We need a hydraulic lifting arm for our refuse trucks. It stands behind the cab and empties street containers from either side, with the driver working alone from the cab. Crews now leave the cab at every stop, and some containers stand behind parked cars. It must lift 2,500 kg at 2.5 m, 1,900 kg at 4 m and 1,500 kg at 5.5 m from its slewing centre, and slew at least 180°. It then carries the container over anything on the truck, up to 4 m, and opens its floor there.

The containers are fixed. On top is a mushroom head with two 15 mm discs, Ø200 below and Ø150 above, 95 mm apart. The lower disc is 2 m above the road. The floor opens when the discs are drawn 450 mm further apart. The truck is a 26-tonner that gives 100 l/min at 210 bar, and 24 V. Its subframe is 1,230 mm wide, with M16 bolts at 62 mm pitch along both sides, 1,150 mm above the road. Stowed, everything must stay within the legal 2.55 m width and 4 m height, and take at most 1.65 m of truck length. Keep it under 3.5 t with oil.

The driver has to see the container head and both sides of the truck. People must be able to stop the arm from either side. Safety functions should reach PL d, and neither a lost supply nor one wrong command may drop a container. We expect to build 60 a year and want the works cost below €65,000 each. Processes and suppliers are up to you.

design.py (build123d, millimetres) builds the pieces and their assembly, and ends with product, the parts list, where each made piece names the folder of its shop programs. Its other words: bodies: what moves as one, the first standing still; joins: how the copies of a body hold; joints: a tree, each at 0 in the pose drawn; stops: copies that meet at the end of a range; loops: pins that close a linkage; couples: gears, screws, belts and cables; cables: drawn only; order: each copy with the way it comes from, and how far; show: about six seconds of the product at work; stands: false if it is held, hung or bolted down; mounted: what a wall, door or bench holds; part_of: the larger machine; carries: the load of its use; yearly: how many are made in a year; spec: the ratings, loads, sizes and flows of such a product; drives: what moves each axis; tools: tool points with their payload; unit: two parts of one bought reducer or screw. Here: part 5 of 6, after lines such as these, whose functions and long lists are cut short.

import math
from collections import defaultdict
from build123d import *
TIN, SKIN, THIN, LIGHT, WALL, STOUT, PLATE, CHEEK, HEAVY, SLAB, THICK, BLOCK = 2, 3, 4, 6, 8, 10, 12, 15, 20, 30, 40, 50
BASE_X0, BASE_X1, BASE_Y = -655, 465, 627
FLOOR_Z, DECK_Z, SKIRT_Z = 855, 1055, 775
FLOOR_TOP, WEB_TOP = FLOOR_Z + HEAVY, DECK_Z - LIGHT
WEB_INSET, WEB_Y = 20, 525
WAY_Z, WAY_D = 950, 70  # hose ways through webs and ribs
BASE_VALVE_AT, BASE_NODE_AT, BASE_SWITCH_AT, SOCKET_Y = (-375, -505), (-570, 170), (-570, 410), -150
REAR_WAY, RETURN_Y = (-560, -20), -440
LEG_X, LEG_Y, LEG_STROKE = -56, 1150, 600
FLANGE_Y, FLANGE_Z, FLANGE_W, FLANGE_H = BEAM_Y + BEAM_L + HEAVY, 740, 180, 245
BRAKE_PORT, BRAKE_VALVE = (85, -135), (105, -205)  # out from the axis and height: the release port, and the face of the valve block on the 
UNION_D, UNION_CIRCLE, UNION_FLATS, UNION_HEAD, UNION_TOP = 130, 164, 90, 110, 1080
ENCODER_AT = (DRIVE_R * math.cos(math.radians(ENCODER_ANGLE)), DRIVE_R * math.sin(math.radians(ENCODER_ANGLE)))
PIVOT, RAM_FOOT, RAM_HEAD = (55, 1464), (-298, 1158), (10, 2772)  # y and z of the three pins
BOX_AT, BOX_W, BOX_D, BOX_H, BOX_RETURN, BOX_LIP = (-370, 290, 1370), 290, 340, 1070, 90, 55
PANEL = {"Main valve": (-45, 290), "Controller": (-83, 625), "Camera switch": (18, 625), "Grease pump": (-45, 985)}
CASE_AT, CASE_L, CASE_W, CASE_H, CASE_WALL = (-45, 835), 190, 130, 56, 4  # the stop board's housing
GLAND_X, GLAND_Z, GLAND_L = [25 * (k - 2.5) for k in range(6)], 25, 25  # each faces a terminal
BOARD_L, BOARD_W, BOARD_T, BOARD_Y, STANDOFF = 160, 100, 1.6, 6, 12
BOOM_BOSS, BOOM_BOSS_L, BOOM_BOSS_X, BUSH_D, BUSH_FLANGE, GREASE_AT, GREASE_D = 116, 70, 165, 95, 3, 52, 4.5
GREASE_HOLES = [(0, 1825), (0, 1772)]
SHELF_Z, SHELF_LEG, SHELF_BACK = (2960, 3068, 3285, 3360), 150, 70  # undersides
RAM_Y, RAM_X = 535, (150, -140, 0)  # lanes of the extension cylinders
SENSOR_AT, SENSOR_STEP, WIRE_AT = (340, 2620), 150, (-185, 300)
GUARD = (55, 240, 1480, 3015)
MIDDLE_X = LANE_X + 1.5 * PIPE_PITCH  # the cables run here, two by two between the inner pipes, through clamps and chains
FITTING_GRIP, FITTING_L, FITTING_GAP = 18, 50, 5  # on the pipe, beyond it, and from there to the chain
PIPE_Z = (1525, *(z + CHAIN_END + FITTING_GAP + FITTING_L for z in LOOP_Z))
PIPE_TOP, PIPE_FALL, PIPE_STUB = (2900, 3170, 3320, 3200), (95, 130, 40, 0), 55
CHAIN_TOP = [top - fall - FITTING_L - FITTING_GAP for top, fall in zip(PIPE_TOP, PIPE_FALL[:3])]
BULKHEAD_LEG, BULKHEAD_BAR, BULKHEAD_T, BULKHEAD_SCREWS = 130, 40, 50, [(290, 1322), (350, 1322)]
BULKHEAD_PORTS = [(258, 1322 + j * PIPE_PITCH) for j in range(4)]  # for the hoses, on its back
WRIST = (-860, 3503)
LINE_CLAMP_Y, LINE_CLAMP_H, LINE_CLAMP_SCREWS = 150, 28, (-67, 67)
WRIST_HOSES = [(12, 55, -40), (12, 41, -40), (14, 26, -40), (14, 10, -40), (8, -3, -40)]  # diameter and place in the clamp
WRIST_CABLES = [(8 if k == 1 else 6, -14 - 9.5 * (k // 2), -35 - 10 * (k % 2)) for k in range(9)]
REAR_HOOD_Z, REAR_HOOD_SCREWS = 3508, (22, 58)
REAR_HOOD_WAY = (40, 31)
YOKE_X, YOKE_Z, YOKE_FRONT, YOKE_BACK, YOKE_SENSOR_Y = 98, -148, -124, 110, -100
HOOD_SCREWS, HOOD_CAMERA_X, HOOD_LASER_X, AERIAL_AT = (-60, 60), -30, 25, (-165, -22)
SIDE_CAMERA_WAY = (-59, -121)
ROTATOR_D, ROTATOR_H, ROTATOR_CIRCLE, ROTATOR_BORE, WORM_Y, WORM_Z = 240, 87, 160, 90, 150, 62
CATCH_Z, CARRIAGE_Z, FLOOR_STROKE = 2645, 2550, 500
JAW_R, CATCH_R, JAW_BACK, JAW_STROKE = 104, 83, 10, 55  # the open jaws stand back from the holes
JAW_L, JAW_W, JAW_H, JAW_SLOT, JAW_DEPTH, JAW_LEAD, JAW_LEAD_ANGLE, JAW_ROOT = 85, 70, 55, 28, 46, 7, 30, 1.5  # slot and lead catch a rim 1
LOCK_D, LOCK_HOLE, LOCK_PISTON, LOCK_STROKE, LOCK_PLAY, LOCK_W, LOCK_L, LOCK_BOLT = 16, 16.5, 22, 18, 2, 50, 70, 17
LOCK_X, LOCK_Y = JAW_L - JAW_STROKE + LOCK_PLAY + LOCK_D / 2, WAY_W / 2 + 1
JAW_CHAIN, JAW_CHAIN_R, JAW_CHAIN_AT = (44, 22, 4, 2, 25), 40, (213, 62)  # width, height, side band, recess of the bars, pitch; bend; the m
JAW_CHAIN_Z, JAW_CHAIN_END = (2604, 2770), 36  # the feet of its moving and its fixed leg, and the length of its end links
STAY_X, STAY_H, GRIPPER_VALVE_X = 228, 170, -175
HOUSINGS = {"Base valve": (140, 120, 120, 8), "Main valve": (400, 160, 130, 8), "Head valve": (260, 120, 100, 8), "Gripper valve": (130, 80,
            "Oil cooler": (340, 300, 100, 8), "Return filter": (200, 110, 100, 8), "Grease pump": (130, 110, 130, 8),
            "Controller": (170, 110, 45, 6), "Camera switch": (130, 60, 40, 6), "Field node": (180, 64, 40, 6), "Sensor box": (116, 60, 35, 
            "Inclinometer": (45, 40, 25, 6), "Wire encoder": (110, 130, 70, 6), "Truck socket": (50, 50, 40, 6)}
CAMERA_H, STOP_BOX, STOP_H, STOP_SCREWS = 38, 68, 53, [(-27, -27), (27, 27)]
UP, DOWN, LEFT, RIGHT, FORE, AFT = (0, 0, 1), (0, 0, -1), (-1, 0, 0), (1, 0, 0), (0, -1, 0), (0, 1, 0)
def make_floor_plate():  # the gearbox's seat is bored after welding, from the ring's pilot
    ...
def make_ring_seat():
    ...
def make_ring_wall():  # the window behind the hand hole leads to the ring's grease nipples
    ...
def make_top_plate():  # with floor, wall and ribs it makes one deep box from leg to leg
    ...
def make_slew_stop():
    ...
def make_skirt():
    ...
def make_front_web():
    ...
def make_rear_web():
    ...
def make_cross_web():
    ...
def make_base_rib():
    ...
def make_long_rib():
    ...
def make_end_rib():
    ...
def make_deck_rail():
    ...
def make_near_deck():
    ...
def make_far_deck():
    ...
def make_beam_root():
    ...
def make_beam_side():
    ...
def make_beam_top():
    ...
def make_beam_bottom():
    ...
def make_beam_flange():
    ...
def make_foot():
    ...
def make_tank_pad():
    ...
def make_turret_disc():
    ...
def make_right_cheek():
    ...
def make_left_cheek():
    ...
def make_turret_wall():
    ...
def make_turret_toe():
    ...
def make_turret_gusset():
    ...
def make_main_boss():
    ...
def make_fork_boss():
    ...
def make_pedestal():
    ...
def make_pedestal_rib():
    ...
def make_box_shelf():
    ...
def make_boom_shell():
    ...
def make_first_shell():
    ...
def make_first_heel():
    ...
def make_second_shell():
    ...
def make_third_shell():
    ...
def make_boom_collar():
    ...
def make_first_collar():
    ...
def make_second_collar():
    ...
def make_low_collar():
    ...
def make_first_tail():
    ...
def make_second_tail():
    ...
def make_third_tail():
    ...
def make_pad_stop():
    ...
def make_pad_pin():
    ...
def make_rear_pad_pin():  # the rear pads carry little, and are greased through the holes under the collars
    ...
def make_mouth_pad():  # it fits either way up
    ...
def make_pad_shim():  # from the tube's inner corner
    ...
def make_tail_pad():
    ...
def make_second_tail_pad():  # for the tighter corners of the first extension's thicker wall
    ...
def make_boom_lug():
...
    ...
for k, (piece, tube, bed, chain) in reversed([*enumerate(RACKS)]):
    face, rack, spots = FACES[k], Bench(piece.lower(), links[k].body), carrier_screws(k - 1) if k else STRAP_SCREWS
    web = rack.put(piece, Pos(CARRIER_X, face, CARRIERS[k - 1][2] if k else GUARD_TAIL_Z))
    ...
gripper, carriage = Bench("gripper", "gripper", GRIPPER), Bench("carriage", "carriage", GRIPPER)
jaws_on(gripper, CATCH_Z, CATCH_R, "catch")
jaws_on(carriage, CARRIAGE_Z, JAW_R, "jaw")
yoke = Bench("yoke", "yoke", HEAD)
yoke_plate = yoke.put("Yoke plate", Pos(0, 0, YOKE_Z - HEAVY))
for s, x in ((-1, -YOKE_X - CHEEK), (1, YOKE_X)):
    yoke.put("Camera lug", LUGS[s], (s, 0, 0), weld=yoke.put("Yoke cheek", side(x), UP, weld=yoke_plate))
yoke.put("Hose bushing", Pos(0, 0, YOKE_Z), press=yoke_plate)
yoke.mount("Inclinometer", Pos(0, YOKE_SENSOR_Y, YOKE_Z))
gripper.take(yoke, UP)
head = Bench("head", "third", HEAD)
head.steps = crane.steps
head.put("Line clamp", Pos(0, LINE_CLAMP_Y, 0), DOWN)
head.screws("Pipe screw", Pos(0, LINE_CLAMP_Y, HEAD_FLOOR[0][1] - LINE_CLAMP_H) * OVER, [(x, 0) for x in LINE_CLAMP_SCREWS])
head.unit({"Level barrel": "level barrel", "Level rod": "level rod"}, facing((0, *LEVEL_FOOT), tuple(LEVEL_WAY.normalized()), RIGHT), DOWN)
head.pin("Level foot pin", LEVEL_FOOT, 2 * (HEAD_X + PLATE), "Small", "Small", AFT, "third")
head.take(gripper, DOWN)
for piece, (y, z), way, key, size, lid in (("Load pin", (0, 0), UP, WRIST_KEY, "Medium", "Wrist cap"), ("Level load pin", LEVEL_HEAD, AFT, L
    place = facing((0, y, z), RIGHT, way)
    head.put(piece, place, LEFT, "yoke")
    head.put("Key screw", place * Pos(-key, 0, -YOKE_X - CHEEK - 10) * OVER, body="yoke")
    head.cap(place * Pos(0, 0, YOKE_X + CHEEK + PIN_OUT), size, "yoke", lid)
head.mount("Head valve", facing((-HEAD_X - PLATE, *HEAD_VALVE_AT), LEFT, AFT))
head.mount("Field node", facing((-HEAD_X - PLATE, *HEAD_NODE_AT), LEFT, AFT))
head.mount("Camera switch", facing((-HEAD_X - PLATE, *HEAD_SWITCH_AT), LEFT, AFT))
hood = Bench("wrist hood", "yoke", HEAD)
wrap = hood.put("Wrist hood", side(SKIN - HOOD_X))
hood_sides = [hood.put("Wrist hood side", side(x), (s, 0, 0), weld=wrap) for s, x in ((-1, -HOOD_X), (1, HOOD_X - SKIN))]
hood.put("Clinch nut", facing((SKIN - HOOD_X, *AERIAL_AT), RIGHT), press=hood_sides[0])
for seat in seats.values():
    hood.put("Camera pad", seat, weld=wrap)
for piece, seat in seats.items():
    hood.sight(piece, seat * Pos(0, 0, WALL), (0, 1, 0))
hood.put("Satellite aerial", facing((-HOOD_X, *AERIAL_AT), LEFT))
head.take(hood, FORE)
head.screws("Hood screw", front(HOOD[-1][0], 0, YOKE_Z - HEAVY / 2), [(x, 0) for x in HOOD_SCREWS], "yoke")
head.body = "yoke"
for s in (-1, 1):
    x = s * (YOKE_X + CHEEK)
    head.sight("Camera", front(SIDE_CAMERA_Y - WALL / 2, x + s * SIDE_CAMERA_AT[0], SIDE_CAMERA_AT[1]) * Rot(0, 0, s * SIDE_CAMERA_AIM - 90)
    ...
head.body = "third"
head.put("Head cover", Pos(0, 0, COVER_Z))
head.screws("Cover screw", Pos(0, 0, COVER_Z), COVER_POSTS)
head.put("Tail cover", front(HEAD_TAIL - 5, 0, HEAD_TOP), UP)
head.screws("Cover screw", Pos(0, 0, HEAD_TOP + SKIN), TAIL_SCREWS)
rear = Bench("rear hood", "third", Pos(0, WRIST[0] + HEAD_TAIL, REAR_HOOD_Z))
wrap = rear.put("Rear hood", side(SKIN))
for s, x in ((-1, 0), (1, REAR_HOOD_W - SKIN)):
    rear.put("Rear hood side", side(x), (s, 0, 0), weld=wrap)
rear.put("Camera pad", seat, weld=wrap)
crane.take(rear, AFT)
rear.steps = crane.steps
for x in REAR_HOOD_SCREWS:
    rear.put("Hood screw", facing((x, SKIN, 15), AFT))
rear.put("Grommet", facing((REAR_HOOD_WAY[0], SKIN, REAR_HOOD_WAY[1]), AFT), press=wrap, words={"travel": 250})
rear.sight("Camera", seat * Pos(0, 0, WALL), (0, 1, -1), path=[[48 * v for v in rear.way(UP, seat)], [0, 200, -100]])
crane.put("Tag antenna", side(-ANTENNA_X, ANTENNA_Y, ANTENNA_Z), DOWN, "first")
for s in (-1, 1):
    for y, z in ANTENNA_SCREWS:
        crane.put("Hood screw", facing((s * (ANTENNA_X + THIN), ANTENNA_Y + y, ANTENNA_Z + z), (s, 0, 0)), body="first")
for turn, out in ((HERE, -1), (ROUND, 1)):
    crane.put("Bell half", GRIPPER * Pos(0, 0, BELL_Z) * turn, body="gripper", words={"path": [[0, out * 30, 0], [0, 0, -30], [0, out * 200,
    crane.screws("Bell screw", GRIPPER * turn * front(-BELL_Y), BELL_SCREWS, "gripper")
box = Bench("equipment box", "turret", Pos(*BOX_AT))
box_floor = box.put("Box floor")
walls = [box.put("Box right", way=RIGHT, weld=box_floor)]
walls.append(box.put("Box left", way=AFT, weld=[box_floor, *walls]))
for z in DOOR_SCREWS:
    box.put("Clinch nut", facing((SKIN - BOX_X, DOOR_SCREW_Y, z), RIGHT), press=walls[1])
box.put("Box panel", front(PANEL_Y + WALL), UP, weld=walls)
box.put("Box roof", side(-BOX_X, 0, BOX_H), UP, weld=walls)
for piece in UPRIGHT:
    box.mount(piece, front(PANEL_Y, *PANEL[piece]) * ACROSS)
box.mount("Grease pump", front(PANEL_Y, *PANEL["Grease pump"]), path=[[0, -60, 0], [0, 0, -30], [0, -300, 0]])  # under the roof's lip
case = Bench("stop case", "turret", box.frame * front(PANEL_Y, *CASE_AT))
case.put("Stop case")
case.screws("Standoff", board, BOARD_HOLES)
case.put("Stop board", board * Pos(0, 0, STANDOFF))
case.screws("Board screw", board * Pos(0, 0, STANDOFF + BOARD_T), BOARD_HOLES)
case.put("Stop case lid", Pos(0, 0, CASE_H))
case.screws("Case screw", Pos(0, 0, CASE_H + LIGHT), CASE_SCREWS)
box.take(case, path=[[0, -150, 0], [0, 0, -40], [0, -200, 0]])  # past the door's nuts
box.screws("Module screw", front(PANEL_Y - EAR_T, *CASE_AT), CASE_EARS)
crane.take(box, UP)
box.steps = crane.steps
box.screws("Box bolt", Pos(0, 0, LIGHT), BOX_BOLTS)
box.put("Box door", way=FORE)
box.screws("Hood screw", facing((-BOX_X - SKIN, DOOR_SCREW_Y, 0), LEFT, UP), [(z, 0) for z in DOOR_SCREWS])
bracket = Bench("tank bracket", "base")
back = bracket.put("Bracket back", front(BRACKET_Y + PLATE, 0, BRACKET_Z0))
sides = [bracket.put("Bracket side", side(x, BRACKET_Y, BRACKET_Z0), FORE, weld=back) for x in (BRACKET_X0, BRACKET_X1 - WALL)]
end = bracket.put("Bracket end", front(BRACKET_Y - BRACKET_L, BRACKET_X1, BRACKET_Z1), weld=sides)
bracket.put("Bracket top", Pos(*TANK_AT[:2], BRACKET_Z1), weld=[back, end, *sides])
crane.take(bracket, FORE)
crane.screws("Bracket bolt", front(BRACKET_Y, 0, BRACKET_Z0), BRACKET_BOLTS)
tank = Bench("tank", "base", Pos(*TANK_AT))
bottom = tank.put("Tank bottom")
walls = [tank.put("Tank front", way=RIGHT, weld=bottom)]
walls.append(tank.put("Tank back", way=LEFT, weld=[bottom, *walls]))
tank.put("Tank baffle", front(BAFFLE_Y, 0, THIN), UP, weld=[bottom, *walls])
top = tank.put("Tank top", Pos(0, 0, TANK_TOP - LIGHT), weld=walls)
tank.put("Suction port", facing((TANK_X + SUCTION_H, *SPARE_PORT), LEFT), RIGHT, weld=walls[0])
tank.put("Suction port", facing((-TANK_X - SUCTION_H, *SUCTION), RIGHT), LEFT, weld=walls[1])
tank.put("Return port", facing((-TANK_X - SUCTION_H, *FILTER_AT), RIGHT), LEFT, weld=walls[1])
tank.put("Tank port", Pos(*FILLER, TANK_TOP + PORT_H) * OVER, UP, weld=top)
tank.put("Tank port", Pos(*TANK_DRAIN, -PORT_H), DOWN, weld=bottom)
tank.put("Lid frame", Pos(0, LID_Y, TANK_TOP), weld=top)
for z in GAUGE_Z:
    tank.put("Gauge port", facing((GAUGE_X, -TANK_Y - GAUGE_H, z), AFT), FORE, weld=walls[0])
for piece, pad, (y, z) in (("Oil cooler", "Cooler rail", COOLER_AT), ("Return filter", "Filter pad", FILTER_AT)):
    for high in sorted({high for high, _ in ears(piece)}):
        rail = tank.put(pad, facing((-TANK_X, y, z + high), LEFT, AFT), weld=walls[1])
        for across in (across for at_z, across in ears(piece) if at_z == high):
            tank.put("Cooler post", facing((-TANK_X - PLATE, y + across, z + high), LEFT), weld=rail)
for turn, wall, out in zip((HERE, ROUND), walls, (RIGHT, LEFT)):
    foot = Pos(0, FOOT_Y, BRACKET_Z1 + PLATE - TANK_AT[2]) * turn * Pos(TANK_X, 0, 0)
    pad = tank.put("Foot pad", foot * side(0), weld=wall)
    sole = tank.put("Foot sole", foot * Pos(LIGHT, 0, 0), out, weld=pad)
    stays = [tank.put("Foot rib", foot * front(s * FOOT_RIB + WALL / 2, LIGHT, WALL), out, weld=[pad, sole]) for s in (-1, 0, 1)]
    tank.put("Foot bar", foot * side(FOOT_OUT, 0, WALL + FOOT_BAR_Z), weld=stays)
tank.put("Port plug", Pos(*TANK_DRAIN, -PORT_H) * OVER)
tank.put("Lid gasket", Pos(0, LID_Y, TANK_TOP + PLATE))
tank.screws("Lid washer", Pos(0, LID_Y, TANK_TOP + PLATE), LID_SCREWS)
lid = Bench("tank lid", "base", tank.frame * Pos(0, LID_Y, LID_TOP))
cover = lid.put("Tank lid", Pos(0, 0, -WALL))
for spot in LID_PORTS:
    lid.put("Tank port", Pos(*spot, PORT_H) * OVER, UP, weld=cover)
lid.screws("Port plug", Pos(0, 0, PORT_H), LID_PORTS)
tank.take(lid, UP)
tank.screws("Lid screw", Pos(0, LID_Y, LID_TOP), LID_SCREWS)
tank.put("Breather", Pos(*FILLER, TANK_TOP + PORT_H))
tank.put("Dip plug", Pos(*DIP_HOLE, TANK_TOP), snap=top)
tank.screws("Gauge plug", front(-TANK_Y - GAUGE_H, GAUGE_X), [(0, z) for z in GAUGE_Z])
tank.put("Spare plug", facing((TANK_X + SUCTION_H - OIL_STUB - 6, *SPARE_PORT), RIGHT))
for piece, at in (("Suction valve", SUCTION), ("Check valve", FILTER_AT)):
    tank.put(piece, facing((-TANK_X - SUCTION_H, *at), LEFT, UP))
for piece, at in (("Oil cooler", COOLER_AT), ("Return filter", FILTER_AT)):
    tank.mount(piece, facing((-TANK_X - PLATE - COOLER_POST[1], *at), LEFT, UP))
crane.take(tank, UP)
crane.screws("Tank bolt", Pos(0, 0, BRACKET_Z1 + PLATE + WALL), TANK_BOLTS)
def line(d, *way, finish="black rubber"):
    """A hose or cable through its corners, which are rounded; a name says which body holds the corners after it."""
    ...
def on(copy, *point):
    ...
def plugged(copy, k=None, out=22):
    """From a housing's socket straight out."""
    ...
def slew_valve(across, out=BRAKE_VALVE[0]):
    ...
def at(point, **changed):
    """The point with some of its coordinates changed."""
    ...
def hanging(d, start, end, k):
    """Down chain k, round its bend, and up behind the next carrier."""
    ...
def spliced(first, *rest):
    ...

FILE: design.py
def arch(up, down, y, top, z, forward=0):
    """The slack for the tilt: up through the shelf's eye, over and down to the boom's tail, which rises 530."""
    return (up, y, top), (down, y - forward, top), (down, y - forward, z), "boom"


def clamped(place, y):
    """Under the head's floor from that y, and forward through the line clamp."""
    _, x, z = place
    return (x, y, WRIST[1] + z), (x, NOSE_Y + LINE_CLAMP_Y - 45, WRIST[1] + z), "yoke"


def from_valve(s, k):
    """From the gripper valve's face to the lane that falls to the jaw chain on that side."""
    y, z = NOSE_Y + s * (24 + 10 * k), 3212
    return [(GRIPPER_VALVE_X + 40, y, z), (s * JAW_FALL_X, y, z), (s * JAW_FALL_X, y, 3120), (s * JAW_FALL_X, NOSE_Y + s * JAW_LANES[k], 2990)]


def to_carriage(d, s, k, start, *ends):
    """Up into the fixed end of the jaw chain on that side, over its bend in lane k, and out of its foot; ends: x, and y if it leaves the lane."""
    point = lambda x, z, y=None: (s * x, NOSE_Y + s * (y or JAW_LANES[k]), z)
    far, near, low, foot = JAW_CHAIN_AT[0], JAW_CHAIN_AT[0] - 2 * JAW_CHAIN_R, JAW_CHAIN_Z[1] - 26, JAW_CHAIN_Z[0] - 25
    rising = line(d, "gripper", *start, point(JAW_FALL_X, low), point(near, low), point(near, JAW_CHAIN_Z[1] + JAW_CHAIN_END))
    bend = [rising["through"][-1], *(["carriage", numbers(point(x, z)), run] for x, z, run in
                                     ((near, JAW_CHAIN_TOP, UP), (near + JAW_CHAIN_R, JAW_CHAIN_TOP + JAW_CHAIN_R, (s, 0, 0)), (far, JAW_CHAIN_TOP, DOWN)))]
    return spliced(rising, {"through": bend}, line(d, "carriage", point(far, JAW_CHAIN_TOP), point(far, foot), *(point(x, foot, y) for x, y in ends)))


JAW_LANES, JAW_FALL_X = [JAW_CHAIN_AT[1] + y for y in (-14, -5.5, 3.5, 12.5)], 80  # the switches' lead, the jaw's two hoses and the lock's
STACK, PAIR = ("boom", "first", "second", "third"), (0, 1)
UNDER_Z, UNION_Z, VALVE_Z = 755, FLOOR_Z - PLATE, BOX_AT[2] + PANEL["Main valve"][1] - HOUSINGS["Main valve"][0] / 2
HOSE_Y, CABLE_Y, BACK_Y = 494, 529, 458  # the arches behind the box, and the lane behind the boom
NOSE_Y, NOSE_Z = WRIST[0], WRIST[1] - 70  # where the lines pass under the nose tube
GREASE_FORK = (228, 66, 1940)
RAM_PORT_Y, ROD_PORT_Z = RAM_Y + 75, [z + rod_end(k)[1] + 40 for k, z in enumerate(SHELF_Z[:2])]

# Outside diameters: 35 is DN 25 (100 l/min at 3.4 m/s), 27 is DN 19 (5.9 m/s), 20 and 19 are DN 12 (40 l/min at 5.3 m/s).
# The truck's pump draws from the tank's suction valve and feeds the base valve from below. Load sense, through the rotary union:
HOSES = [line(10, "base", (-408, -540, FLOOR_TOP), (-408, -540, 725), (-330, -480, 715), (10, -45, 715), (10, -45, UNION_Z)),
         line(10, "turret", (-25, -25, UNION_TOP), (-25, -25, 1142), (-130, 15, 1142), (-262, 15, 1142), (-300, 90, 1160), (-330, 170, 1170), (-485, 290, 1200), (-485, 350, 1300), (-485, 350, VALVE_Z))]
for j in PAIR:
    x, y = BASE_VALVE_AT
    HOSES += [
        # pressure and return, through the rotary union to the main valve
        line(27, "base", (x - 28 + 26 * j, y + 30 - 20 * j, FLOOR_TOP), (x - 28 + 26 * j, y + 30 - 20 * j, UNDER_Z), (26 * j - 13, 10 - 20 * j, UNDER_Z), (26 * j - 13, 10 - 20 * j, UNION_Z)),
        line(27, "turret", (32 * j - 22, 2, UNION_TOP), (32 * j - 22, 2, 1166 + 28 * j), (-322, 2, 1166 + 28 * j), (-322, 170, 1196 + 28 * j),
             (-455 + 30 * j, 355, 1230 + 16 * j), (-455 + 30 * j, 355, VALVE_Z)),
        # slew motor
        line(19, "base", (x + 30, y - 10 - 24 * j, FLOOR_TOP), (x + 30, y - 10 - 24 * j, UNDER_Z - 70 - 24 * j), (x + 52 - 24 * j, -250, UNDER_Z - 70 - 24 * j),
             slew_valve(32 * j - 16, 200), slew_valve(32 * j - 16)),
        # near leg and far leg
        line(14, "base", (-315, -523, 935 + 17 * j), (LEG_X, -523, 935 + 17 * j), (LEG_X, -800, 935 + 17 * j), (LEG_X, -1000, 912 + 17 * j), (LEG_X, -FLANGE_Y, 912 + 17 * j)),
        line(14, "base", (-410, -435, 935 + 17 * j), (-410, -362, 935 + 17 * j), (-498, -362, 935 + 17 * j), (-498, 362, 935 + 17 * j), (-410, 362, 935 + 17 * j), (-410, 523, 935 + 17 * j),
             (LEG_X, 523, 935 + 17 * j), (LEG_X, 800, 935 + 17 * j), (LEG_X, 1000, 912 + 17 * j), (LEG_X, FLANGE_Y, 912 + 17 * j)),
        # tilt cylinder: the bight between the cheeks gives the 100 that the barrel's swing draws
        line(19, "turret", (-385 + 24 * j, 350, VALVE_Z), (-385 + 24 * j, 350, 1285 + 14 * j), (-318, 170, 1250 + 21 * j), (-318, 2, 1219 + 21 * j), (75, 2, 1219 + 21 * j),
             (75, -115, 1219 + 21 * j), (-103 + 8 * j, -115, 1219 + 21 * j), (-103 + 8 * j, -262 + 6 * j, 1219 + 21 * j),
             "tilt barrel", on("Tilt barrel-1", -106, 28 + 22 * j, 260), on("Tilt barrel-1", -106, 100, 410 - 40 * j), on("Tilt barrel-1", -45, 100, 410 - 40 * j)),
        line(27, "turret", (-448 - 28 * j, 388, VALVE_Z), (-448 - 28 * j, 388, 1270), (-448 - 28 * j, 554, 1270), *arch(-448 - 28 * j, -282 + 29 * j, 554, 1620 + 29 * j, 1160 + 29 * j),
             (-105, RAM_PORT_Y, 1160 + 29 * j), (RAM_X[0] + 15 - 30 * j, RAM_PORT_Y, 1160 + 29 * j), (RAM_X[0] + 15 - 30 * j, RAM_PORT_Y, SHELF_Z[0] - 115)),
        line(18, "first", (RAM_X[0] + 30, RAM_Y - 10 + 20 * j, ROD_PORT_Z[0]), (236 + 20 * j, RAM_Y - 10 + 20 * j, ROD_PORT_Z[0]), (236 + 20 * j, 420, 3050), (250 + 20 * j, 236 - 24 * j, 3050),
             (250 + 20 * j, 236 - 24 * j, 3245 + 23 * j), (140, 236 - 24 * j, 3245 + 23 * j), (140, 236 - 24 * j, 3052 - 20 * j), (140, 453, 3052 - 20 * j),
             (-240 - 20 * j, 453, 3052 - 20 * j), (-240 - 20 * j, RAM_PORT_Y - 10 + 20 * j, SHELF_Z[1] - 70 - 22 * j),
             (RAM_X[1] - 32, RAM_PORT_Y - 10 + 20 * j, SHELF_Z[1] - 70 - 22 * j), finish="chrome"),
        line(18, "second", (RAM_X[1] - 10 + 20 * j, RAM_Y + 30, ROD_PORT_Z[1]), (RAM_X[1] - 10 + 20 * j, RAM_Y + 88, ROD_PORT_Z[1]), (RAM_X[1] - 10 + 20 * j, RAM_Y + 88, SHELF_Z[2] - 80 + 22 * j),
             (-32, RAM_Y + 88, SHELF_Z[2] - 80 + 22 * j), finish="chrome"),
        # levelling cylinder
        line(10, "third", (-110, -292, 3425 + 14 * j), (-110, -458 - 24 * j, 3383), "level barrel", (-37, -458 - 24 * j, 3383)),
        # rotator motor: a bight round the levelling eye takes the wrist's swing
        line(12, "third", (-103 - 13 * j, -270, 3455), (-103 - 13 * j, -478 - 14 * j, 3408), (-45, -478 - 14 * j, 3428), *clamped(WRIST_HOSES[j], -478 - 14 * j),
             (60 - 13 * j, NOSE_Y + 45, NOSE_Z + 10), (60 - 13 * j, NOSE_Y - 25, NOSE_Z + 3), (60 - 13 * j, NOSE_Y - 25, 3366), (71 - 13 * j, NOSE_Y + 70, 3366), (64 - 13 * j, NOSE_Y + 140 + 20 * j, 3364),
             (105, NOSE_Y + 140 + 20 * j, 3364)),
        # pressure and return, through the rotator to the gripper valve; the hanging bight takes the wrist's swing and the turn
        line(14, "third", (-130 - 15 * j, -270, 3455), (-130 - 15 * j, -508 - 16 * j, 3400), (-55, -508 - 16 * j, 3424), *clamped(WRIST_HOSES[2 + j], -508 - 16 * j),
             (26 - 16 * j, NOSE_Y - 8, NOSE_Z - 8), "gripper", (26 - 16 * j, NOSE_Y - 8, 2984 + 16 * j), (-92 + 16 * j, NOSE_Y - 8, 2984 + 16 * j),
             (-92 + 16 * j, NOSE_Y - 8, 3179 + 16 * j), (GRIPPER_VALVE_X + 40, NOSE_Y - 8, 3179 + 16 * j))]
    for s in (1, -1):
        port = lambda dy, z: ((GRIPPER_VALVE_X + 40, NOSE_Y + s * dy, z), (GRIPPER_VALVE_X + 85, NOSE_Y + s * dy, z))
        HOSES += [
            # floor cylinders, catches and jaws
            line(12, "gripper", *port(57, 3196 - 14 * j), (-60, NOSE_Y + s * 98, 3178 - 14 * j), (-24, NOSE_Y + s * 98, 3178 - 14 * j)),
            line(8, "gripper", *port(24 + 10 * j, 3181), (GRIPPER_VALVE_X + 85, NOSE_Y + s * (24 + 10 * j), 2960), (s * (200 + 50 * j), NOSE_Y, 2830), (s * (200 + 50 * j), NOSE_Y, CATCH_Z + HEAVY + JAW_H)),
            to_carriage(8, s, 1 + j, from_valve(s, 1 + j), (263 + 14 * j, None), (263 + 14 * j, 31))]
# the release of each jaw's lock
HOSES += [to_carriage(8, s, 3, from_valve(s, 3), (JAW_CHAIN_AT[0], 124), (JAW_R + JAW_BACK + LOCK_X + LOCK_W / 2, 124)) for s in (1, -1)]
# brake release, from the shuttle in the motor's valve block
HOSES.append(line(10, "base", slew_valve(32, 84), slew_valve(120, 84), *(on("Slew brake-1", x, y, BRAKE_PORT[1]) for x, y in ((130, 70), (130, 0), (BRAKE_PORT[0], 0)))))
# load sense, on from the head valve to the gripper valve
HOSES.append(line(8, "third", (-148, -270, 3484), (-160, -538, 3405), (-60, -538, 3428), *clamped(WRIST_HOSES[4], -538), (-3, NOSE_Y + 20, NOSE_Z), (-3, NOSE_Y - 24, NOSE_Z - 8),
                  "gripper", (-3, NOSE_Y - 24, 3030), (-60, NOSE_Y - 24, 3030), (-60, NOSE_Y - 24, 3212), (GRIPPER_VALVE_X + 40, NOSE_Y - 24, 3212)))
for j in range(4):
    # pressure, two returns and load sense: from the main valve round the boom's back to the bulkhead, from carrier to carrier, and through the head's tail to the head valve
    port, z, (inlet, high), (x, y, top) = -360 - 22 * j, 1237 + 22 * j, BULKHEAD_PORTS[j], pipe_ends(3, j)[1]
    HOSES.append(line(20, "turret", (port, 372, VALVE_Z), (port, 372, 1290), (port, HOSE_Y, 1290), *arch(port, 19 * j - 254, HOSE_Y, 1500 + 22 * j, z),
                      (-105, BACK_Y, z), (inlet, BACK_Y, z), (inlet, 180, high), (inlet, GUARD[0] + THIN + BULKHEAD_T + FITTING_GRIP, high)))
    HOSES += [hanging(20, at(end, z=end[2] - FITTING_L), at(start, z=start[2] - FITTING_L), k) for k in range(3) for end, start in [(pipe_ends(k, j)[1], pipe_ends(k + 1, j)[0])]]
    way, z = 405 + 16 * (j % 2), 3452 + 13 * j
    HOSES.append(line(20, "third", (x, y, top + FITTING_L), (x, y, 3311 + 19 * j), (178 + 22 * j, way + 72, 3311 + 19 * j), (178 + 22 * j, way + 72, z), (112, way, z),
                      (-160 - 20 * (j % 2), way, z), (-140, -10, 3425 + 22 * j), finish="chrome"))
HOSES += [
    # return: cooler and filter, which sits on the tank's check valve
    line(35, "base", (-435, -488, WAY_Z), (-490, -488, WAY_Z), (-600, RETURN_Y, WAY_Z), (-780, RETURN_Y, WAY_Z), (-920, -632, 1150), on("Oil cooler-1", -170, 126, 43)),
    line(35, "base", on("Oil cooler-1", 170, 30, 28), on("Return filter-1", -100, 30, 28))]
for (_, z), s in zip(GREASE_HOLES, (1, -1)):
    # grease: from the pump to the guard, and through the front plate to the main bushes
    y = PIVOT[0] + grease_hole_at(z)[0]
    HOSES.append(line(8, "boom", GREASE_FORK, at(GREASE_FORK, y=GREASE_FORK[1] + 5 * s, z=z + 70), (190, y - 45, z + 55), (0, y - 45, z + 8), (0, y + 45, z - 8), (s * 113, PIVOT[0], PIVOT[1] + 150),
                      (s * 113, PIVOT[0], PIVOT[1] + BOOM_BOSS / 2)))
HOSES.append(line(8, "turret", on("Grease pump-1", 65, 0, 45), on("Grease pump-1", 160, 0, 45), (-255, 400, 1460), (-320, 400, 1410), (-320, 400, 1240), (-350, 530, 1240),
                  *arch(-350, -290, 530, 1470, 1325, 56), (-190, 470, 1325), (-105, BACK_Y, 1325), (226, BACK_Y, 1325), (226, 140, 1400), (222, 125, 2490), at(GREASE_FORK, z=2490), GREASE_FORK, finish="chrome"))

# ---- base: each cable rises from its socket to a height of its own
base_node = lambda k, out: plugged("Field node-1", k, out)
base_switch = lambda k, out: plugged("Camera switch-1", k, out)
truck = lambda k: [(x, SOCKET_Y + 12 * (k % 2) - 6, WAY_Z + 12 * (k // 2) - 6) for x in (BASE_X0 + WEB_INSET, -590)]
under = lambda k, z: [(REAR_WAY[0] + 12 * (k % 3) - 12, REAR_WAY[1] + 14 * (k // 3) - 7, high) for high in (z, 805 - 10 * k)]
slip_ring = lambda k, z: [*under(k, z), (12 * k - 30, 40, 805 - 10 * k), (12 * k - 30, 40, UNION_Z)]
WIRES = [
    # from the truck's socket: the turret's supply straight to the slip ring; the base's own supply, CAN and Ethernet
    line(10, "base", *truck(0), *slip_ring(0, 944)),
    line(8, "base", *truck(1), at(base_node(0, 30)[1], y=0), *base_node(0, 30)[::-1]),
    line(6, "base", *truck(3), at(base_node(1, 45)[1], y=0), *base_node(1, 45)[::-1]),
    line(7, "base", *truck(2), (-612, 0, 970), (-612, 300, 970), *base_switch(0, 55)[::-1]),
    # to the slip ring: the base valve's rail, CAN, the stop channels, Ethernet
    line(8, "base", (-392, -435, 920), (-392, -338, 920), (-430, -338, 930), (-530, -338, 930), *slip_ring(1, 930)),
    line(8, "base", *base_node(2, 60), *slip_ring(2, 975)), line(6, "base", *base_node(3, 72), *slip_ring(3, 987)), line(7, "base", *base_switch(1, 120), *slip_ring(4, 1035)),
    # base node: valve, fan, slew encoder, and the switch's supply
    line(6, "base", *base_node(4, 84), (-520, -330, 999), (-490, -335, 968), (-375, -335, 968), (-375, -435, 950)),
    line(8, "base", *base_node(5, 96), (-570, -330, 1011), (-590, RETURN_Y + 24, 968), (-760, RETURN_Y + 24, 968), (-890, -625, 1160), (-895, -672, 1300), on("Oil cooler-1", -170, 86, 19)),
    line(6, "base", *base_node(6, 108), *under(5, 1023), (-330, -110, 790), (150, -110, 790), (ENCODER_AT[0], -110, 810), (ENCODER_AT[0], ENCODER_AT[1] - 39, 810)),
    line(6, "base", *base_node(11, 25), *base_switch(2, 25)[::-1])]
for k, s in zip((1, 2), (-1, 1)):
    # stop buttons, leg cameras and the legs' ground switches
    stop, camera = on(f"Stop station-{k}", 0, 0, 20) - Vector(0, s * STOP_BOX / 2, 0), on(f"Camera-{k}", -18, 0, 20)
    outside = lambda end, x, z, last: [(x, s * 523, 995), (x, s * 680, z), (end.X, s * 700, z), at(end, y=end.Y - s * 40, z=last), end]
    for j, (start, end) in enumerate(((base_node(6 + k, 90), outside(stop, -270, 935, stop.Z)), (base_switch(2 + k, 100), outside(camera, -260, 980, 980)),
                                      (base_node(8 + k, 110), [(-250, s * 523, 972), (LEG_X + 16, s * 523, 972), (LEG_X + 16, s * 800, 950), (LEG_X + 16, s * 1000, 920), (LEG_X + 16, s * FLANGE_Y, 920)]))):
        y, clear = s * (356 - 8 * j), s * (401 - 8 * j)
        WIRES.append(line(6, "base", *start, (-535 + 8 * j, y - s * 50, 1008), (-500, y, 974), (-440, y, 974), (-400, clear, 995), (-270 + 10 * j, clear, 995), *end))

# ---- equipment box: each cable comes forward from its socket or gland to a plane of its own
controller = lambda k, y: [point := on("Controller-1", *sockets("Controller")[k], HOUSINGS["Controller"][2]), at(point, y=y)]

box_switch = lambda k, y: [point := on("Camera switch-3", *sockets("Camera switch")[k], HOUSINGS["Camera switch"][2]), at(point, y=y)]
main_valve = lambda side_y, y: [point := on("Main valve-1", 167, side_y, HOUSINGS["Main valve"][2]), at(point, y=y)]


def gland(k, y):
    """From terminal k of the stop board, out through its gland."""
    corner = on("Stop case-1", GLAND_X[k], -CASE_W / 2 - GLAND_L - 31, GLAND_Z)
    return [on("Stop case-1", GLAND_X[k], BOARD_Y - BOARD_W / 2 + 3, GLAND_Z), corner, at(corner, y=y)]


def riser(k, d, end):
    """From the slip ring, through the left cheek and the pedestal, up into the box."""
    x, z, y = 14 * k - 30, 1165 + 14 * k, end[-1][1]
    return line(d, "turret", (x, 34, UNION_TOP), (x, 34, z), (-280, 34, z), (-280, 190, z + 8), (-310, 310 - 13 * k, z + 50), (-310, 310 - 13 * k, 1420), (-312 - 11 * k, 250, 1560), (-312 - 11 * k, y, 1800), *end[::-1])


def down_and_over(k, start):
    """From the box over the tilt to the boom's back."""
    x, up, z = -484 + 11 * k, -425 + 11 * k, 1375 - 10 * k
    return ["turret", *start, (x, start[-1][1], 1800), (x, 255, 1500), (x, 255, 1130), (up, CABLE_Y, 1130), *arch(up, -215 - 11 * k, CABLE_Y, 1640 - 11 * k, z, 55), (-170, BACK_Y, z)]


def up_the_boom(k, d, start, loops, end):
    """A cable from the box, behind the guard's pipes to their middle, and through so many chains; end: its way on from the last carrier's top clamp."""
    x, layer, beside, z = MIDDLE_X + 9 * (k // 2) - 4.5, 4.5 - 9 * (k % 2), 160 + 11 * k, 1375 - 10 * k
    across, low = lane(0, 0)[1] + 22 + layer, 1690 - 11 * k
    way = [*down_and_over(k, start), (beside, BACK_Y, z), (beside, BACK_Y, low), (beside, across, low), (x, across, low), (x, lane(0, 0)[1] + layer, 1820)]
    for n in range(loops):
        top, fall = PIPE_TOP[n] + 10 - layer, (x, lane(n, 0, 1)[1] - layer, CHAIN_TOP[n])
        foot, crank = (x, moving_leg(n) + layer, PIPE_Z[n + 1]), PIPE_Z[n + 1] + PIPE_STUB + layer / 2
        yield line(d, *way, at(way[-1], z=top), at(fall, z=top), fall)
        yield hanging(d, fall, foot, n)
        way = [STACK[n + 1], foot, at(foot, z=crank), (x, lane(n + 1, 0)[1] + layer, PIPE_Z[n + 1] + pipe_corners(n + 1)[2][1] + layer / 2)]
    yield line(d, *way, *end(*way[-1][:2]))


def to_the_head(k, *end):
    (way, z), behind, across = ((402, 3499), (412, 3511), (423, 3510))[k], 505, 3270 + 10 * k
    return lambda x, y: [(x, y, 3110), (x, y + behind - lane(3, 0)[1], 3170), (x, y + behind - lane(3, 0)[1], across), (165 + 10 * k, behind, across), (165 + 10 * k, behind, z + 8),
                         (125 + 10 * k, way, z), (-115 - 14 * k, way, z), *end]


head_node = lambda k, out=0: plugged("Field node-2", k, out or 22 + 12 * (k % 2))
head_switch = lambda k, out=0: plugged("Camera switch-2", k, out or 22 + 12 * (k % 2))
WIRES += [
    riser(0, 10, gland(0, 200)), riser(1, 8, gland(2, 212)), riser(2, 8, controller(0, 224)), riser(3, 6, controller(2, 234)), riser(4, 7, box_switch(0, 244)),
    # stop board: steady rail and control lead to the controller, rail to the main valve
    line(8, "turret", *gland(1, 340), *controller(7, 340)[::-1]), line(6, "turret", *gland(5, 352), *controller(10, 352)[::-1]), line(8, "turret", *gland(3, 270), *main_valve(-40, 270)[::-1]),
    # controller: main valve, grease pump, and data and supply to the switch
    line(6, "turret", *controller(1, 280), *main_valve(40, 280)[::-1]), line(6, "turret", *controller(11, 295), on("Grease pump-1", -57, -45, 141), on("Grease pump-1", -57, -45, 65)),
    line(6, "turret", *controller(4, 365), *box_switch(3, 365)[::-1]), line(6, "turret", *controller(6, 365), *box_switch(5, 365)[::-1]),
    # boom sensors
    line(6, *down_and_over(4, controller(3, 190)), (-145, 420, 1335), (-145, 420, 1460), (-160, 420, 2400), at(plugged("Inclinometer-1")[1], z=2420), *plugged("Inclinometer-1")[::-1]),
    line(6, "boom", on("Inclinometer-1", 18, -20, 9), at(on("Inclinometer-1", 18, -20, 9), z=2565)),
    # tag antenna, round the first extension's back
    spliced(*up_the_boom(0, 6, controller(5, 180), 1, lambda x, y: [(x, y, 2992), (x, 232, 3020), (175, 232, 3017), (175, 440, 3017), (60, 440, 3030), (-150, 440, 3030), (-150, 200, 3030), (-150, 190, 3135), (-135, 105, 3135),
                                                                  (-125, 80, 3065), (-60, 60, 3065), (-60, -20, 3120), (-60, -170, 3130), on("Tag antenna-1", -317, 0, 26)])),
    # to the head: the valves' rail, CAN with the steady rail, Ethernet
    spliced(*up_the_boom(1, 8, gland(4, 170), 3, to_the_head(0, (-115, 100, 3505), (-110, -10, 3515)))),
    spliced(*up_the_boom(2, 8, controller(9, 160), 3, to_the_head(1, (-129, 100, 3555), (-160, -400, 3555), *head_node(11, 35)[::-1]))),
    spliced(*up_the_boom(3, 7, box_switch(1, 150), 3, to_the_head(2, (-143, 330, 3520), (-198, 300, 3520), (-198, 300, 3400), *head_switch(7, 62)[::-1]))),
    # head: valve, the switch's supply, rear camera, and both load pins, whose leads turn on the wrist's axis
    line(6, "third", *head_node(10, 28), (-150, -330, 3500), (-140, -270, 3500)),
    line(6, "third", *head_node(9, 72), (-200, -400, 3400), (-200, 100, 3400), *head_switch(5, 72)[::-1]),
    line(6, "third", *head_switch(6, 50), (-104, 330, 3377), (-104, 330, 3511), (-104, 402, 3511), (10, 402, 3511), (REAR_HOOD_WAY[0], 404, REAR_HOOD_Z + REAR_HOOD_WAY[1]),
         (REAR_HOOD_WAY[0], 470, REAR_HOOD_Z + REAR_HOOD_WAY[1]), on("Camera-7", -45, 0, 25), on("Camera-7", -18, 0, 25)),
    line(6, "third", *head_node(1), (-175, NOSE_Y + 80, WRIST[1]), "yoke", on("Load pin-1", 0, 0, -175), on("Load pin-1", 0, 0, -YOKE_X - CHEEK - 30)),
    line(6, "third", *head_node(3, 67), (-195, NOSE_Y + 80, WRIST[1] + 10), (-195, NOSE_Y, WRIST[1] + 10), "yoke", (-195, NOSE_Y, WRIST[1] - 45), on("Level load pin-1", 0, 0, -195),
         on("Level load pin-1", 0, 0, -YOKE_X - CHEEK - 30)),
    # the tilt cylinder's pressure transducers, beside its hoses
    line(6, "turret", *controller(8, 140), (-400, 140, 1800), (-400, 255, 1500), (-400, 300, 1320), (-298, 170, 1280), (-298, 2, 1257), (75, 2, 1257), (75, -115, 1257), (-90, -115, 1257), (-90, -238, 1257),
         "tilt barrel", *(on("Tilt barrel-1", *point) for point in ((-90, 62, 260), (-88, 78, 400), (-80, 100, 535), (-25, 100, 535), (-25, 100, 495)))),
    line(6, "tilt barrel", on("Tilt barrel-1", -14, 100, 485), on("Tilt barrel-1", 14, 100, 485)),
    line(3, "boom", (*WIRE_AT, SENSOR_AT[1] + HOUSINGS["Wire encoder"][0] / 2), "third", (*WIRE_AT, SHELF_Z[3]), finish="stainless steel")]

# ---- under the head and through the line clamp to the wrist; each cable has a bight, in the yoke or in the gripper, for the 85 that the wrist draws
from_switch = lambda k: [*head_switch(k), at(head_switch(k)[1], y=40, z=3350 + 8 * k)]
bight = lambda x: [(x, NOSE_Y + 20, NOSE_Z + 2), (x, NOSE_Y - 12, NOSE_Z), (x, NOSE_Y - 12, NOSE_Z - 60), (x, NOSE_Y - 50, NOSE_Z - 60), (x, NOSE_Y - 50, NOSE_Z - 12)]
SIDE_Y, SIDE_Z = NOSE_Y + SIDE_CAMERA_WAY[0], WRIST[1] + SIDE_CAMERA_WAY[1]
side_camera = lambda k, x: [(x, SIDE_Y, SIDE_Z), on(f"Camera-{k}", -32, 0, 15), on(f"Camera-{k}", -18, 0, 15)]
CAMERA_BIGHT = [(x, NOSE_Y - 56, z) for x, z in ((-22, 3070), (-22, 2850), (16, 2850), (16, 2930), (54, 2930), (54, 2860))]
TO_WRIST = [(from_switch(1), [(-14, NOSE_Y + 30, NOSE_Z + 4), (-14, NOSE_Y - 6, NOSE_Z - 2), "gripper", (-14, NOSE_Y - 6, 3120), *CAMERA_BIGHT, on("Camera-3", -60, 0, 19), on("Camera-3", -18, 0, 19)]),
            ([(-148, -270, 3425), (-178, -400, 3390)],
             [(-14, NOSE_Y + 12, NOSE_Z - 12), "gripper", (-14, NOSE_Y + 12, 3020), (-66, NOSE_Y + 12, 3020), (-66, NOSE_Y + 12, 3200), (GRIPPER_VALVE_X + 40, NOSE_Y + 12, 3200)]),
            (from_switch(0), [*bight(-22), (75, SIDE_Y, NOSE_Z - 12), *side_camera(6, 75)]),
            (head_node(4), [*bight(-29), (0, NOSE_Y + YOKE_SENSOR_Y, NOSE_Z - 12), plugged("Inclinometer-2")[0]]),
            (head_node(6), [*bight(-36), (25, NOSE_Y - 80, NOSE_Z), on("Laser-1", -66, 0, 30), on("Laser-1", -18, 0, 30)]),
            (from_switch(2), [*bight(-43), (-45, NOSE_Y - 95, NOSE_Z), on("Camera-4", -66, 0, 30), on("Camera-4", -18, 0, 30)]),
            (head_node(2), [*bight(-50), (-50, NOSE_Y - 130, NOSE_Z + 10), (-66, NOSE_Y + AERIAL_AT[0], WRIST[1] + AERIAL_AT[1]), on("Satellite aerial-1", 0, 0, -7)]),
            (from_switch(3), [bight(-57)[0], (-62, SIDE_Y - 41, NOSE_Z - 5), (-62, SIDE_Y - 41, SIDE_Z), *side_camera(5, -62)]),
            (head_node(0), [(-66, NOSE_Y + 30, NOSE_Z + 4), (-66, NOSE_Y - 25, NOSE_Z), (-58, NOSE_Y - 25, 3364), (-56, NOSE_Y + 125, 3364), (-155, NOSE_Y + 125, 3364),
                            on("Rotator housing-1", -155, WORM_Y, WORM_Z + 25)])]
for k, ((start, end), place) in enumerate(zip(TO_WRIST, WRIST_CABLES)):
    y = -552 - 11 * k
    WIRES.append(line(place[0], "third", *start, at(start[-1], y=y, z=3352), (-112, y, 3352), (-112, y, 3412), (-66, y, 3430), *clamped(place, y - 25), *end))

# ---- gripper: the sensor box reads the floor cylinders' encoders and the end switches; on each side one lead goes through the chain to the jaw, and on to its lock
sensor_box = lambda k, out=22: plugged("Sensor box-1", k, out)
WIRES.append(line(6, "gripper", (GRIPPER_VALVE_X + 40, NOSE_Y + 23, 3214), (-60, NOSE_Y + 23, 3214), (-30, NOSE_Y + 34, 3224), (100, NOSE_Y + 34, 3224), *sensor_box(7, 60)[::-1]))
for s, k in ((-1, 0), (1, 1)):
    top = CARRIAGE_Z + HEAVY + JAW_H
    WIRES += [line(5, "gripper", *sensor_box(4 + k, 62), (70, NOSE_Y + s * 92, 3150), (24, NOSE_Y + s * 92, 3150)),
              line(5, "gripper", *sensor_box(2 + k, 76), (117, NOSE_Y + s * 18, 2880), (s * 266, NOSE_Y + s * 18, 2800), (s * 266, NOSE_Y + s * 18, CATCH_Z + HEAVY + JAW_H)),
              to_carriage(5, s, 0, [*sensor_box(k, 95), (98, NOSE_Y + s * 36, 2990), (s * JAW_FALL_X, NOSE_Y + s * JAW_LANES[0], 2900)], (246, None), (246, 31)),
              line(5, "carriage", *((s * x, NOSE_Y + s * y, top - 26) for x, y in ((286, 31), (286, 86), (244, 118), (JAW_R + JAW_BACK + LOCK_X + LOCK_W / 2, 118))))]


if __name__ == "__main__":
    assembly = Compound(children=[
        *[place * shape for shape in [make_floor_plate()] for place in AT["Floor plate"]],  # Floor plate
        *[place * shape for shape in [make_ring_seat()] for place in AT["Ring seat"]],  # Ring seat
        *[place * shape for shape in [make_slew_stop()] for place in AT["Slew stop"]],  # Slew stop
        *[place * shape for shape in [make_skirt()] for place in AT["Skirt"]],  # Skirt
        *[place * shape for shape in [make_cross_web()] for place in AT["Cross web"]],  # Cross web
        *[place * shape for shape in [make_ring_wall()] for place in AT["Ring wall"]],  # Ring wall
        *[place * shape for shape in [make_long_rib()] for place in AT["Long rib"]],  # Long rib
        *[place * shape for shape in [make_base_rib()] for place in AT["Base rib"]],  # Base rib
        *[place * shape for shape in [make_end_rib()] for place in AT["End rib"]],  # End rib
        *[place * shape for shape in [make_front_web()] for place in AT["Front web"]],  # Front web
        *[place * shape for shape in [make_rear_web()] for place in AT["Rear web"]],  # Rear web
        *[place * shape for shape in [make_top_plate()] for place in AT["Top plate"]],  # Top plate
        *[place * shape for shape in [make_deck_rail()] for place in AT["Deck rail"]],  # Deck rail
        *[place * shape for shape in [make_tank_pad()] for place in AT["Tank pad"]],  # Tank pad
        *[place * shape for shape in [make_beam_root()] for place in AT["Beam root"]],  # Beam root
        *[place * shape for shape in [make_beam_side()] for place in AT["Beam side"]],  # Beam side
        *[place * shape for shape in [make_beam_top()] for place in AT["Beam top"]],  # Beam top
        *[place * shape for shape in [make_beam_bottom()] for place in AT["Beam bottom"]],  # Beam bottom
        *[place * shape for shape in [make_beam_flange()] for place in AT["Beam flange"]],  # Beam flange
        *[place * shape for shape in [make_base_valve()] for place in AT["Base valve"]],  # Base valve
        *[place * shape for shape in [make_field_node()] for place in AT["Field node"]],  # Field node
        *[place * shape for shape in [make_camera_switch()] for place in AT["Camera switch"]],  # Camera switch
        *[place * shape for shape in [make_truck_socket()] for place in AT["Truck socket"]],  # Truck socket
        *[place * shape for shape in [make_outer_ring()] for place in AT["Outer ring"]],  # Outer ring
        *[place * shape for shape in [make_toothed_ring()] for place in AT["Toothed ring"]],  # Toothed ring
        *[place * shape for shape in [make_jack_barrel()] for place in AT["Jack barrel"]],  # Jack barrel
        *[place * shape for shape in [make_jack_rod()] for place in AT["Jack rod"]],  # Jack rod
        *[place * shape for shape in [make_foot()] for place in AT["Foot"]],  # Foot
        *[place * shape for shape in [make_stop_station()] for place in AT["Stop station"]],  # Stop station
        *[place * shape for shape in [make_stop_button()] for place in AT["Stop button"]],  # Stop button
        *[place * shape for shape in [make_camera()] for place in AT["Camera"]],  # Camera
        *[place * shape for shape in [make_turret_disc()] for place in AT["Turret disc"]],  # Turret disc
        *[place * shape for shape in [make_left_cheek()] for place in AT["Left cheek"]],  # Left cheek
        *[place * shape for shape in [make_right_cheek()] for place in AT["Right cheek"]],  # Right cheek
        *[place * shape for shape in [make_turret_wall()] for place in AT["Turret wall"]],  # Turret wall
        *[place * shape for shape in [make_turret_toe()] for place in AT["Turret toe"]],  # Turret toe
        *[place * shape for shape in [make_turret_gusset()] for place in AT["Turret gusset"]],  # Turret gusset
        *[place * shape for shape in [make_main_boss()] for place in AT["Main boss"]],  # Main boss
        *[place * shape for shape in [make_fork_boss()] for place in AT["Fork boss"]],  # Fork boss
        *[place * shape for shape in [make_keeper_pad()] for place in AT["Keeper pad"]],  # Keeper pad
        *[place * shape for shape in [make_pedestal()] for place in AT["Pedestal"]],  # Pedestal
        *[place * shape for shape in [make_pedestal_rib()] for place in AT["Pedestal rib"]],  # Pedestal rib
        *[place * shape for shape in [make_box_shelf()] for place in AT["Box shelf"]],  # Box shelf
        *[place * shape for shape in [make_slew_gearbox()] for place in AT["Slew gearbox"]],  # Slew gearbox
        *[place * shape for shape in [make_slew_brake()] for place in AT["Slew brake"]],  # Slew brake
        *[place * shape for shape in [make_slew_motor()] for place in AT["Slew motor"]],  # Slew motor
        *[place * shape for shape in [make_slew_pinion()] for place in AT["Slew pinion"]],  # Slew pinion
        *[place * shape for shape in [make_slew_rotor()] for place in AT["Slew rotor"]],  # Slew rotor
        *[place * shape for shape in [make_slew_encoder()] for place in AT["Slew encoder"]],  # Slew encoder
        *[place * shape for shape in [make_encoder_pinion()] for place in AT["Encoder pinion"]],  # Encoder pinion
        *[place * shape for shape in [make_union_body()] for place in AT["Union body"]],  # Union body
        *[place * shape for shape in [make_union_spindle()] for place in AT["Union spindle"]],  # Union spindle
        *[place * shape for shape in [make_near_deck()] for place in AT["Near deck"]],  # Near deck
        *[place * shape for shape in [make_far_deck()] for place in AT["Far deck"]],  # Far deck
        *[place * shape for shape in [make_boom_shell()] for place in AT["Boom shell"]],  # Boom shell
        *[place * shape for shape in [make_boom_collar()] for place in AT["Boom collar"]],  # Boom collar
        *[place * shape for shape in [make_first_shell()] for place in AT["First shell"]],  # First shell
        *[place * shape for shape in [make_first_heel()] for place in AT["First heel"]],  # First heel
        *[place * shape for shape in [make_first_tail()] for place in AT["First tail"]],  # First tail
        *[place * shape for shape in [make_pad_stop()] for place in AT["Pad stop"]],  # Pad stop
        *[place * shape for shape in [make_first_collar()] for place in AT["First collar"]],  # First collar
        *[place * shape for shape in [make_second_shell()] for place in AT["Second shell"]],  # Second shell
        *[place * shape for shape in [make_second_tail()] for place in AT["Second tail"]],  # Second tail
        *[place * shape for shape in [make_second_collar()] for place in AT["Second collar"]],  # Second collar
        *[place * shape for shape in [make_third_shell()] for place in AT["Third shell"]],  # Third shell
        *[place * shape for shape in [make_third_tail()] for place in AT["Third tail"]],  # Third tail
        *[place * shape for shape in [make_boom_lug()] for place in AT["Boom lug"]],  # Boom lug
        *[place * shape for shape in [make_lug_boss()] for place in AT["Lug boss"]],  # Lug boss
        *[place * shape for shape in [make_boom_boss()] for place in AT["Boom boss"]],  # Boom boss
        *[place * shape for shape in [make_boom_front()] for place in AT["Boom front"]],  # Boom front
        *[place * shape for shape in [make_boom_shelf()] for place in AT["Boom shelf"]],  # Boom shelf
        *[place * shape for shape in [make_sensor_pad()] for place in AT["Sensor pad"]],  # Sensor pad
        *[place * shape for shape in [make_sensor_shield()] for place in AT["Sensor shield"]],  # Sensor shield
        *[place * shape for shape in [make_guard_strap()] for place in AT["Guard strap"]],  # Guard strap
        *[place * shape for shape in [make_main_bush()] for place in AT["Main bush"]],  # Main bush

        *[place * shape for shape in [make_low_collar()] for place in AT["Low collar"]],  # Low collar
        *[place * shape for shape in [make_first_shelf()] for place in AT["First shelf"]],  # First shelf
        *[place * shape for shape in [make_short_arm()] for place in AT["Short arm"]],  # Short arm
        *[place * shape for shape in [make_arm_plate()] for place in AT["Arm plate"]],  # Arm plate
        *[place * shape for shape in [make_arm_toe()] for place in AT["Arm toe"]],  # Arm toe
        *[place * shape for shape in [make_first_toe()] for place in AT["First toe"]],  # First toe
        *[place * shape for shape in [make_second_toe()] for place in AT["Second toe"]],  # Second toe
        *[place * shape for shape in [make_long_arm_plate()] for place in AT["Long arm plate"]],  # Long arm plate
        *[place * shape for shape in [make_antenna_cheek()] for place in AT["Antenna cheek"]],  # Antenna cheek
        *[place * shape for shape in [make_second_shelf()] for place in AT["Second shelf"]],  # Second shelf
        *[place * shape for shape in [make_long_arm()] for place in AT["Long arm"]],  # Long arm
        *[place * shape for shape in [make_head_shelf()] for place in AT["Head shelf"]],  # Head shelf
        *[place * shape for shape in [make_head_side()] for place in AT["Head side"]],  # Head side
        *[place * shape for shape in [make_nose_tube()] for place in AT["Nose tube"]],  # Nose tube
        *[place * shape for shape in [make_head_bottom()] for place in AT["Head bottom"]],  # Head bottom
        *[place * shape for shape in [make_head_end()] for place in AT["Head end"]],  # Head end
        *[place * shape for shape in [make_head_top()] for place in AT["Head top"]],  # Head top
        *[place * shape for shape in [make_cover_post()] for place in AT["Cover post"]],  # Cover post
        *[place * shape for shape in [make_wire_tab()] for place in AT["Wire tab"]],  # Wire tab
        *[place * shape for shape in [make_wrist_boss()] for place in AT["Wrist boss"]],  # Wrist boss
        *[place * shape for shape in [make_wrist_bush()] for place in AT["Wrist bush"]],  # Wrist bush
        *[place * shape for shape in [make_tail_pad()] for place in AT["Tail pad"]],  # Tail pad
        *[place * shape for shape in [make_mouth_pad()] for place in AT["Mouth pad"]],  # Mouth pad
        *[place * shape for shape in [make_pad_shim()] for place in AT["Pad shim"]],  # Pad shim
        *[place * shape for shape in [make_second_tail_pad()] for place in AT["Second tail pad"]],  # Second tail pad
        *[place * shape for shape in [make_pad_pin()] for place in AT["Pad pin"]],  # Pad pin
        *[place * shape for shape in [make_grease_nipple()] for place in AT["Grease nipple"]],  # Grease nipple
        *[place * shape for shape in [make_rear_pad_pin()] for place in AT["Rear pad pin"]],  # Rear pad pin
        *[place * shape for shape in [make_third_extension_barrel()] for place in AT["Third extension barrel"]],  # Third extension barrel
        *[place * shape for shape in [make_third_extension_rod()] for place in AT["Third extension rod"]],  # Third extension rod
        *[place * shape for shape in [make_ball_washer()] for place in AT["Ball washer"]],  # Ball washer
        *[place * shape for shape in [make_rod_nut()] for place in AT["Rod nut"]],  # Rod nut
        *[place * shape for shape in [make_second_extension_barrel()] for place in AT["Second extension barrel"]],  # Second extension barrel
        *[place * shape for shape in [make_second_extension_rod()] for place in AT["Second extension rod"]],  # Second extension rod
        *[place * shape for shape in [make_rod_head()] for place in AT["Rod head"]],  # Rod head
        *[place * shape for shape in [make_first_extension_barrel()] for place in AT["First extension barrel"]],  # First extension barrel
        *[place * shape for shape in [make_first_extension_rod()] for place in AT["First extension rod"]],  # First extension rod
        *[place * shape for shape in [make_grommet()] for place in AT["Grommet"]],  # Grommet
        *[place * shape for shape in [make_wire_encoder()] for place in AT["Wire encoder"]],  # Wire encoder
        *[place * shape for shape in [make_inclinometer()] for place in AT["Inclinometer"]],  # Inclinometer
        *[place * shape for shape in [make_main_pin()] for place in AT["Main pin"]],  # Main pin
        *[place * shape for shape in [make_large_keeper()] for place in AT["Large keeper"]],  # Large keeper
        *[place * shape for shape in [make_large_cap()] for place in AT["Large cap"]],  # Large cap
        *[place * shape for shape in [make_tilt_barrel()] for place in AT["Tilt barrel"]],  # Tilt barrel
        *[place * shape for shape in [make_tilt_rod()] for place in AT["Tilt rod"]],  # Tilt rod
        *[place * shape for shape in [make_foot_pin()] for place in AT["Foot pin"]],  # Foot pin
        *[place * shape for shape in [make_head_pin()] for place in AT["Head pin"]],  # Head pin
        *[place * shape for shape in [make_medium_cap()] for place in AT["Medium cap"]],  # Medium cap
        *[place * shape for shape in [make_third_carrier()] for place in AT["Third carrier"]],  # Third carrier
        *[place * shape for shape in [make_clinch_nut()] for place in AT["Clinch nut"]],  # Clinch nut
        *[place * shape for shape in [make_pipe_clamp()] for place in AT["Pipe clamp"]],  # Pipe clamp
        *[place * shape for shape in [make_head_pipe()] for place in AT["Head pipe"]],  # Head pipe
        *[place * shape for shape in [make_clamp_cover()] for place in AT["Clamp cover"]],  # Clamp cover
        *[place * shape for shape in [make_hose_fitting()] for place in AT["Hose fitting"]],  # Hose fitting
        *[place * shape for shape in [make_guard_trough()] for place in AT["Guard trough"]],  # Guard trough
        *[place * shape for shape in [make_first_trough()] for place in AT["First trough"]],  # First trough
        *[place * shape for shape in [make_second_trough()] for place in AT["Second trough"]],  # Second trough
        *[place * shape for shape in [make_first_chain()] for place in AT["First chain"]],  # First chain
        *[place * shape for shape in [make_chain_end()] for place in AT["First chain end"]],  # First chain end
        *[place * shape for shape in [make_second_chain()] for place in AT["Second chain"]],  # Second chain
        *[place * shape for shape in [make_chain_end()] for place in AT["Second chain end"]],  # Second chain end
        *[place * shape for shape in [make_third_chain()] for place in AT["Third chain"]],  # Third chain
        *[place * shape for shape in [make_chain_end()] for place in AT["Third chain end"]],  # Third chain end
        *[place * shape for shape in [make_chain_hanger()] for place in AT["Chain hanger"]],  # Chain hanger
        *[place * shape for shape in [screw("Hanger screw")] for place in AT["Hanger screw"]],  # Hanger screw, thread lock
        *[place * shape for shape in [make_second_carrier()] for place in AT["Second carrier"]],  # Second carrier
        *[place * shape for shape in [make_short_pipe()] for place in AT["Short pipe"]],  # Short pipe
        *[place * shape for shape in [make_first_carrier()] for place in AT["First carrier"]],  # First carrier
        *[place * shape for shape in [make_long_pipe()] for place in AT["Long pipe"]],  # Long pipe
        *[place * shape for shape in [make_guard()] for place in AT["Guard"]],  # Guard
        *[place * shape for shape in [make_guard_cheek()] for place in AT["Guard cheek"]],  # Guard cheek
        *[place * shape for shape in [make_guard_pipe()] for place in AT["Guard pipe"]],  # Guard pipe
        *[place * shape for shape in [make_bulkhead()] for place in AT["Bulkhead"]],  # Bulkhead
        *[place * shape for shape in [make_catch_plate()] for place in AT["Catch plate"]],  # Catch plate
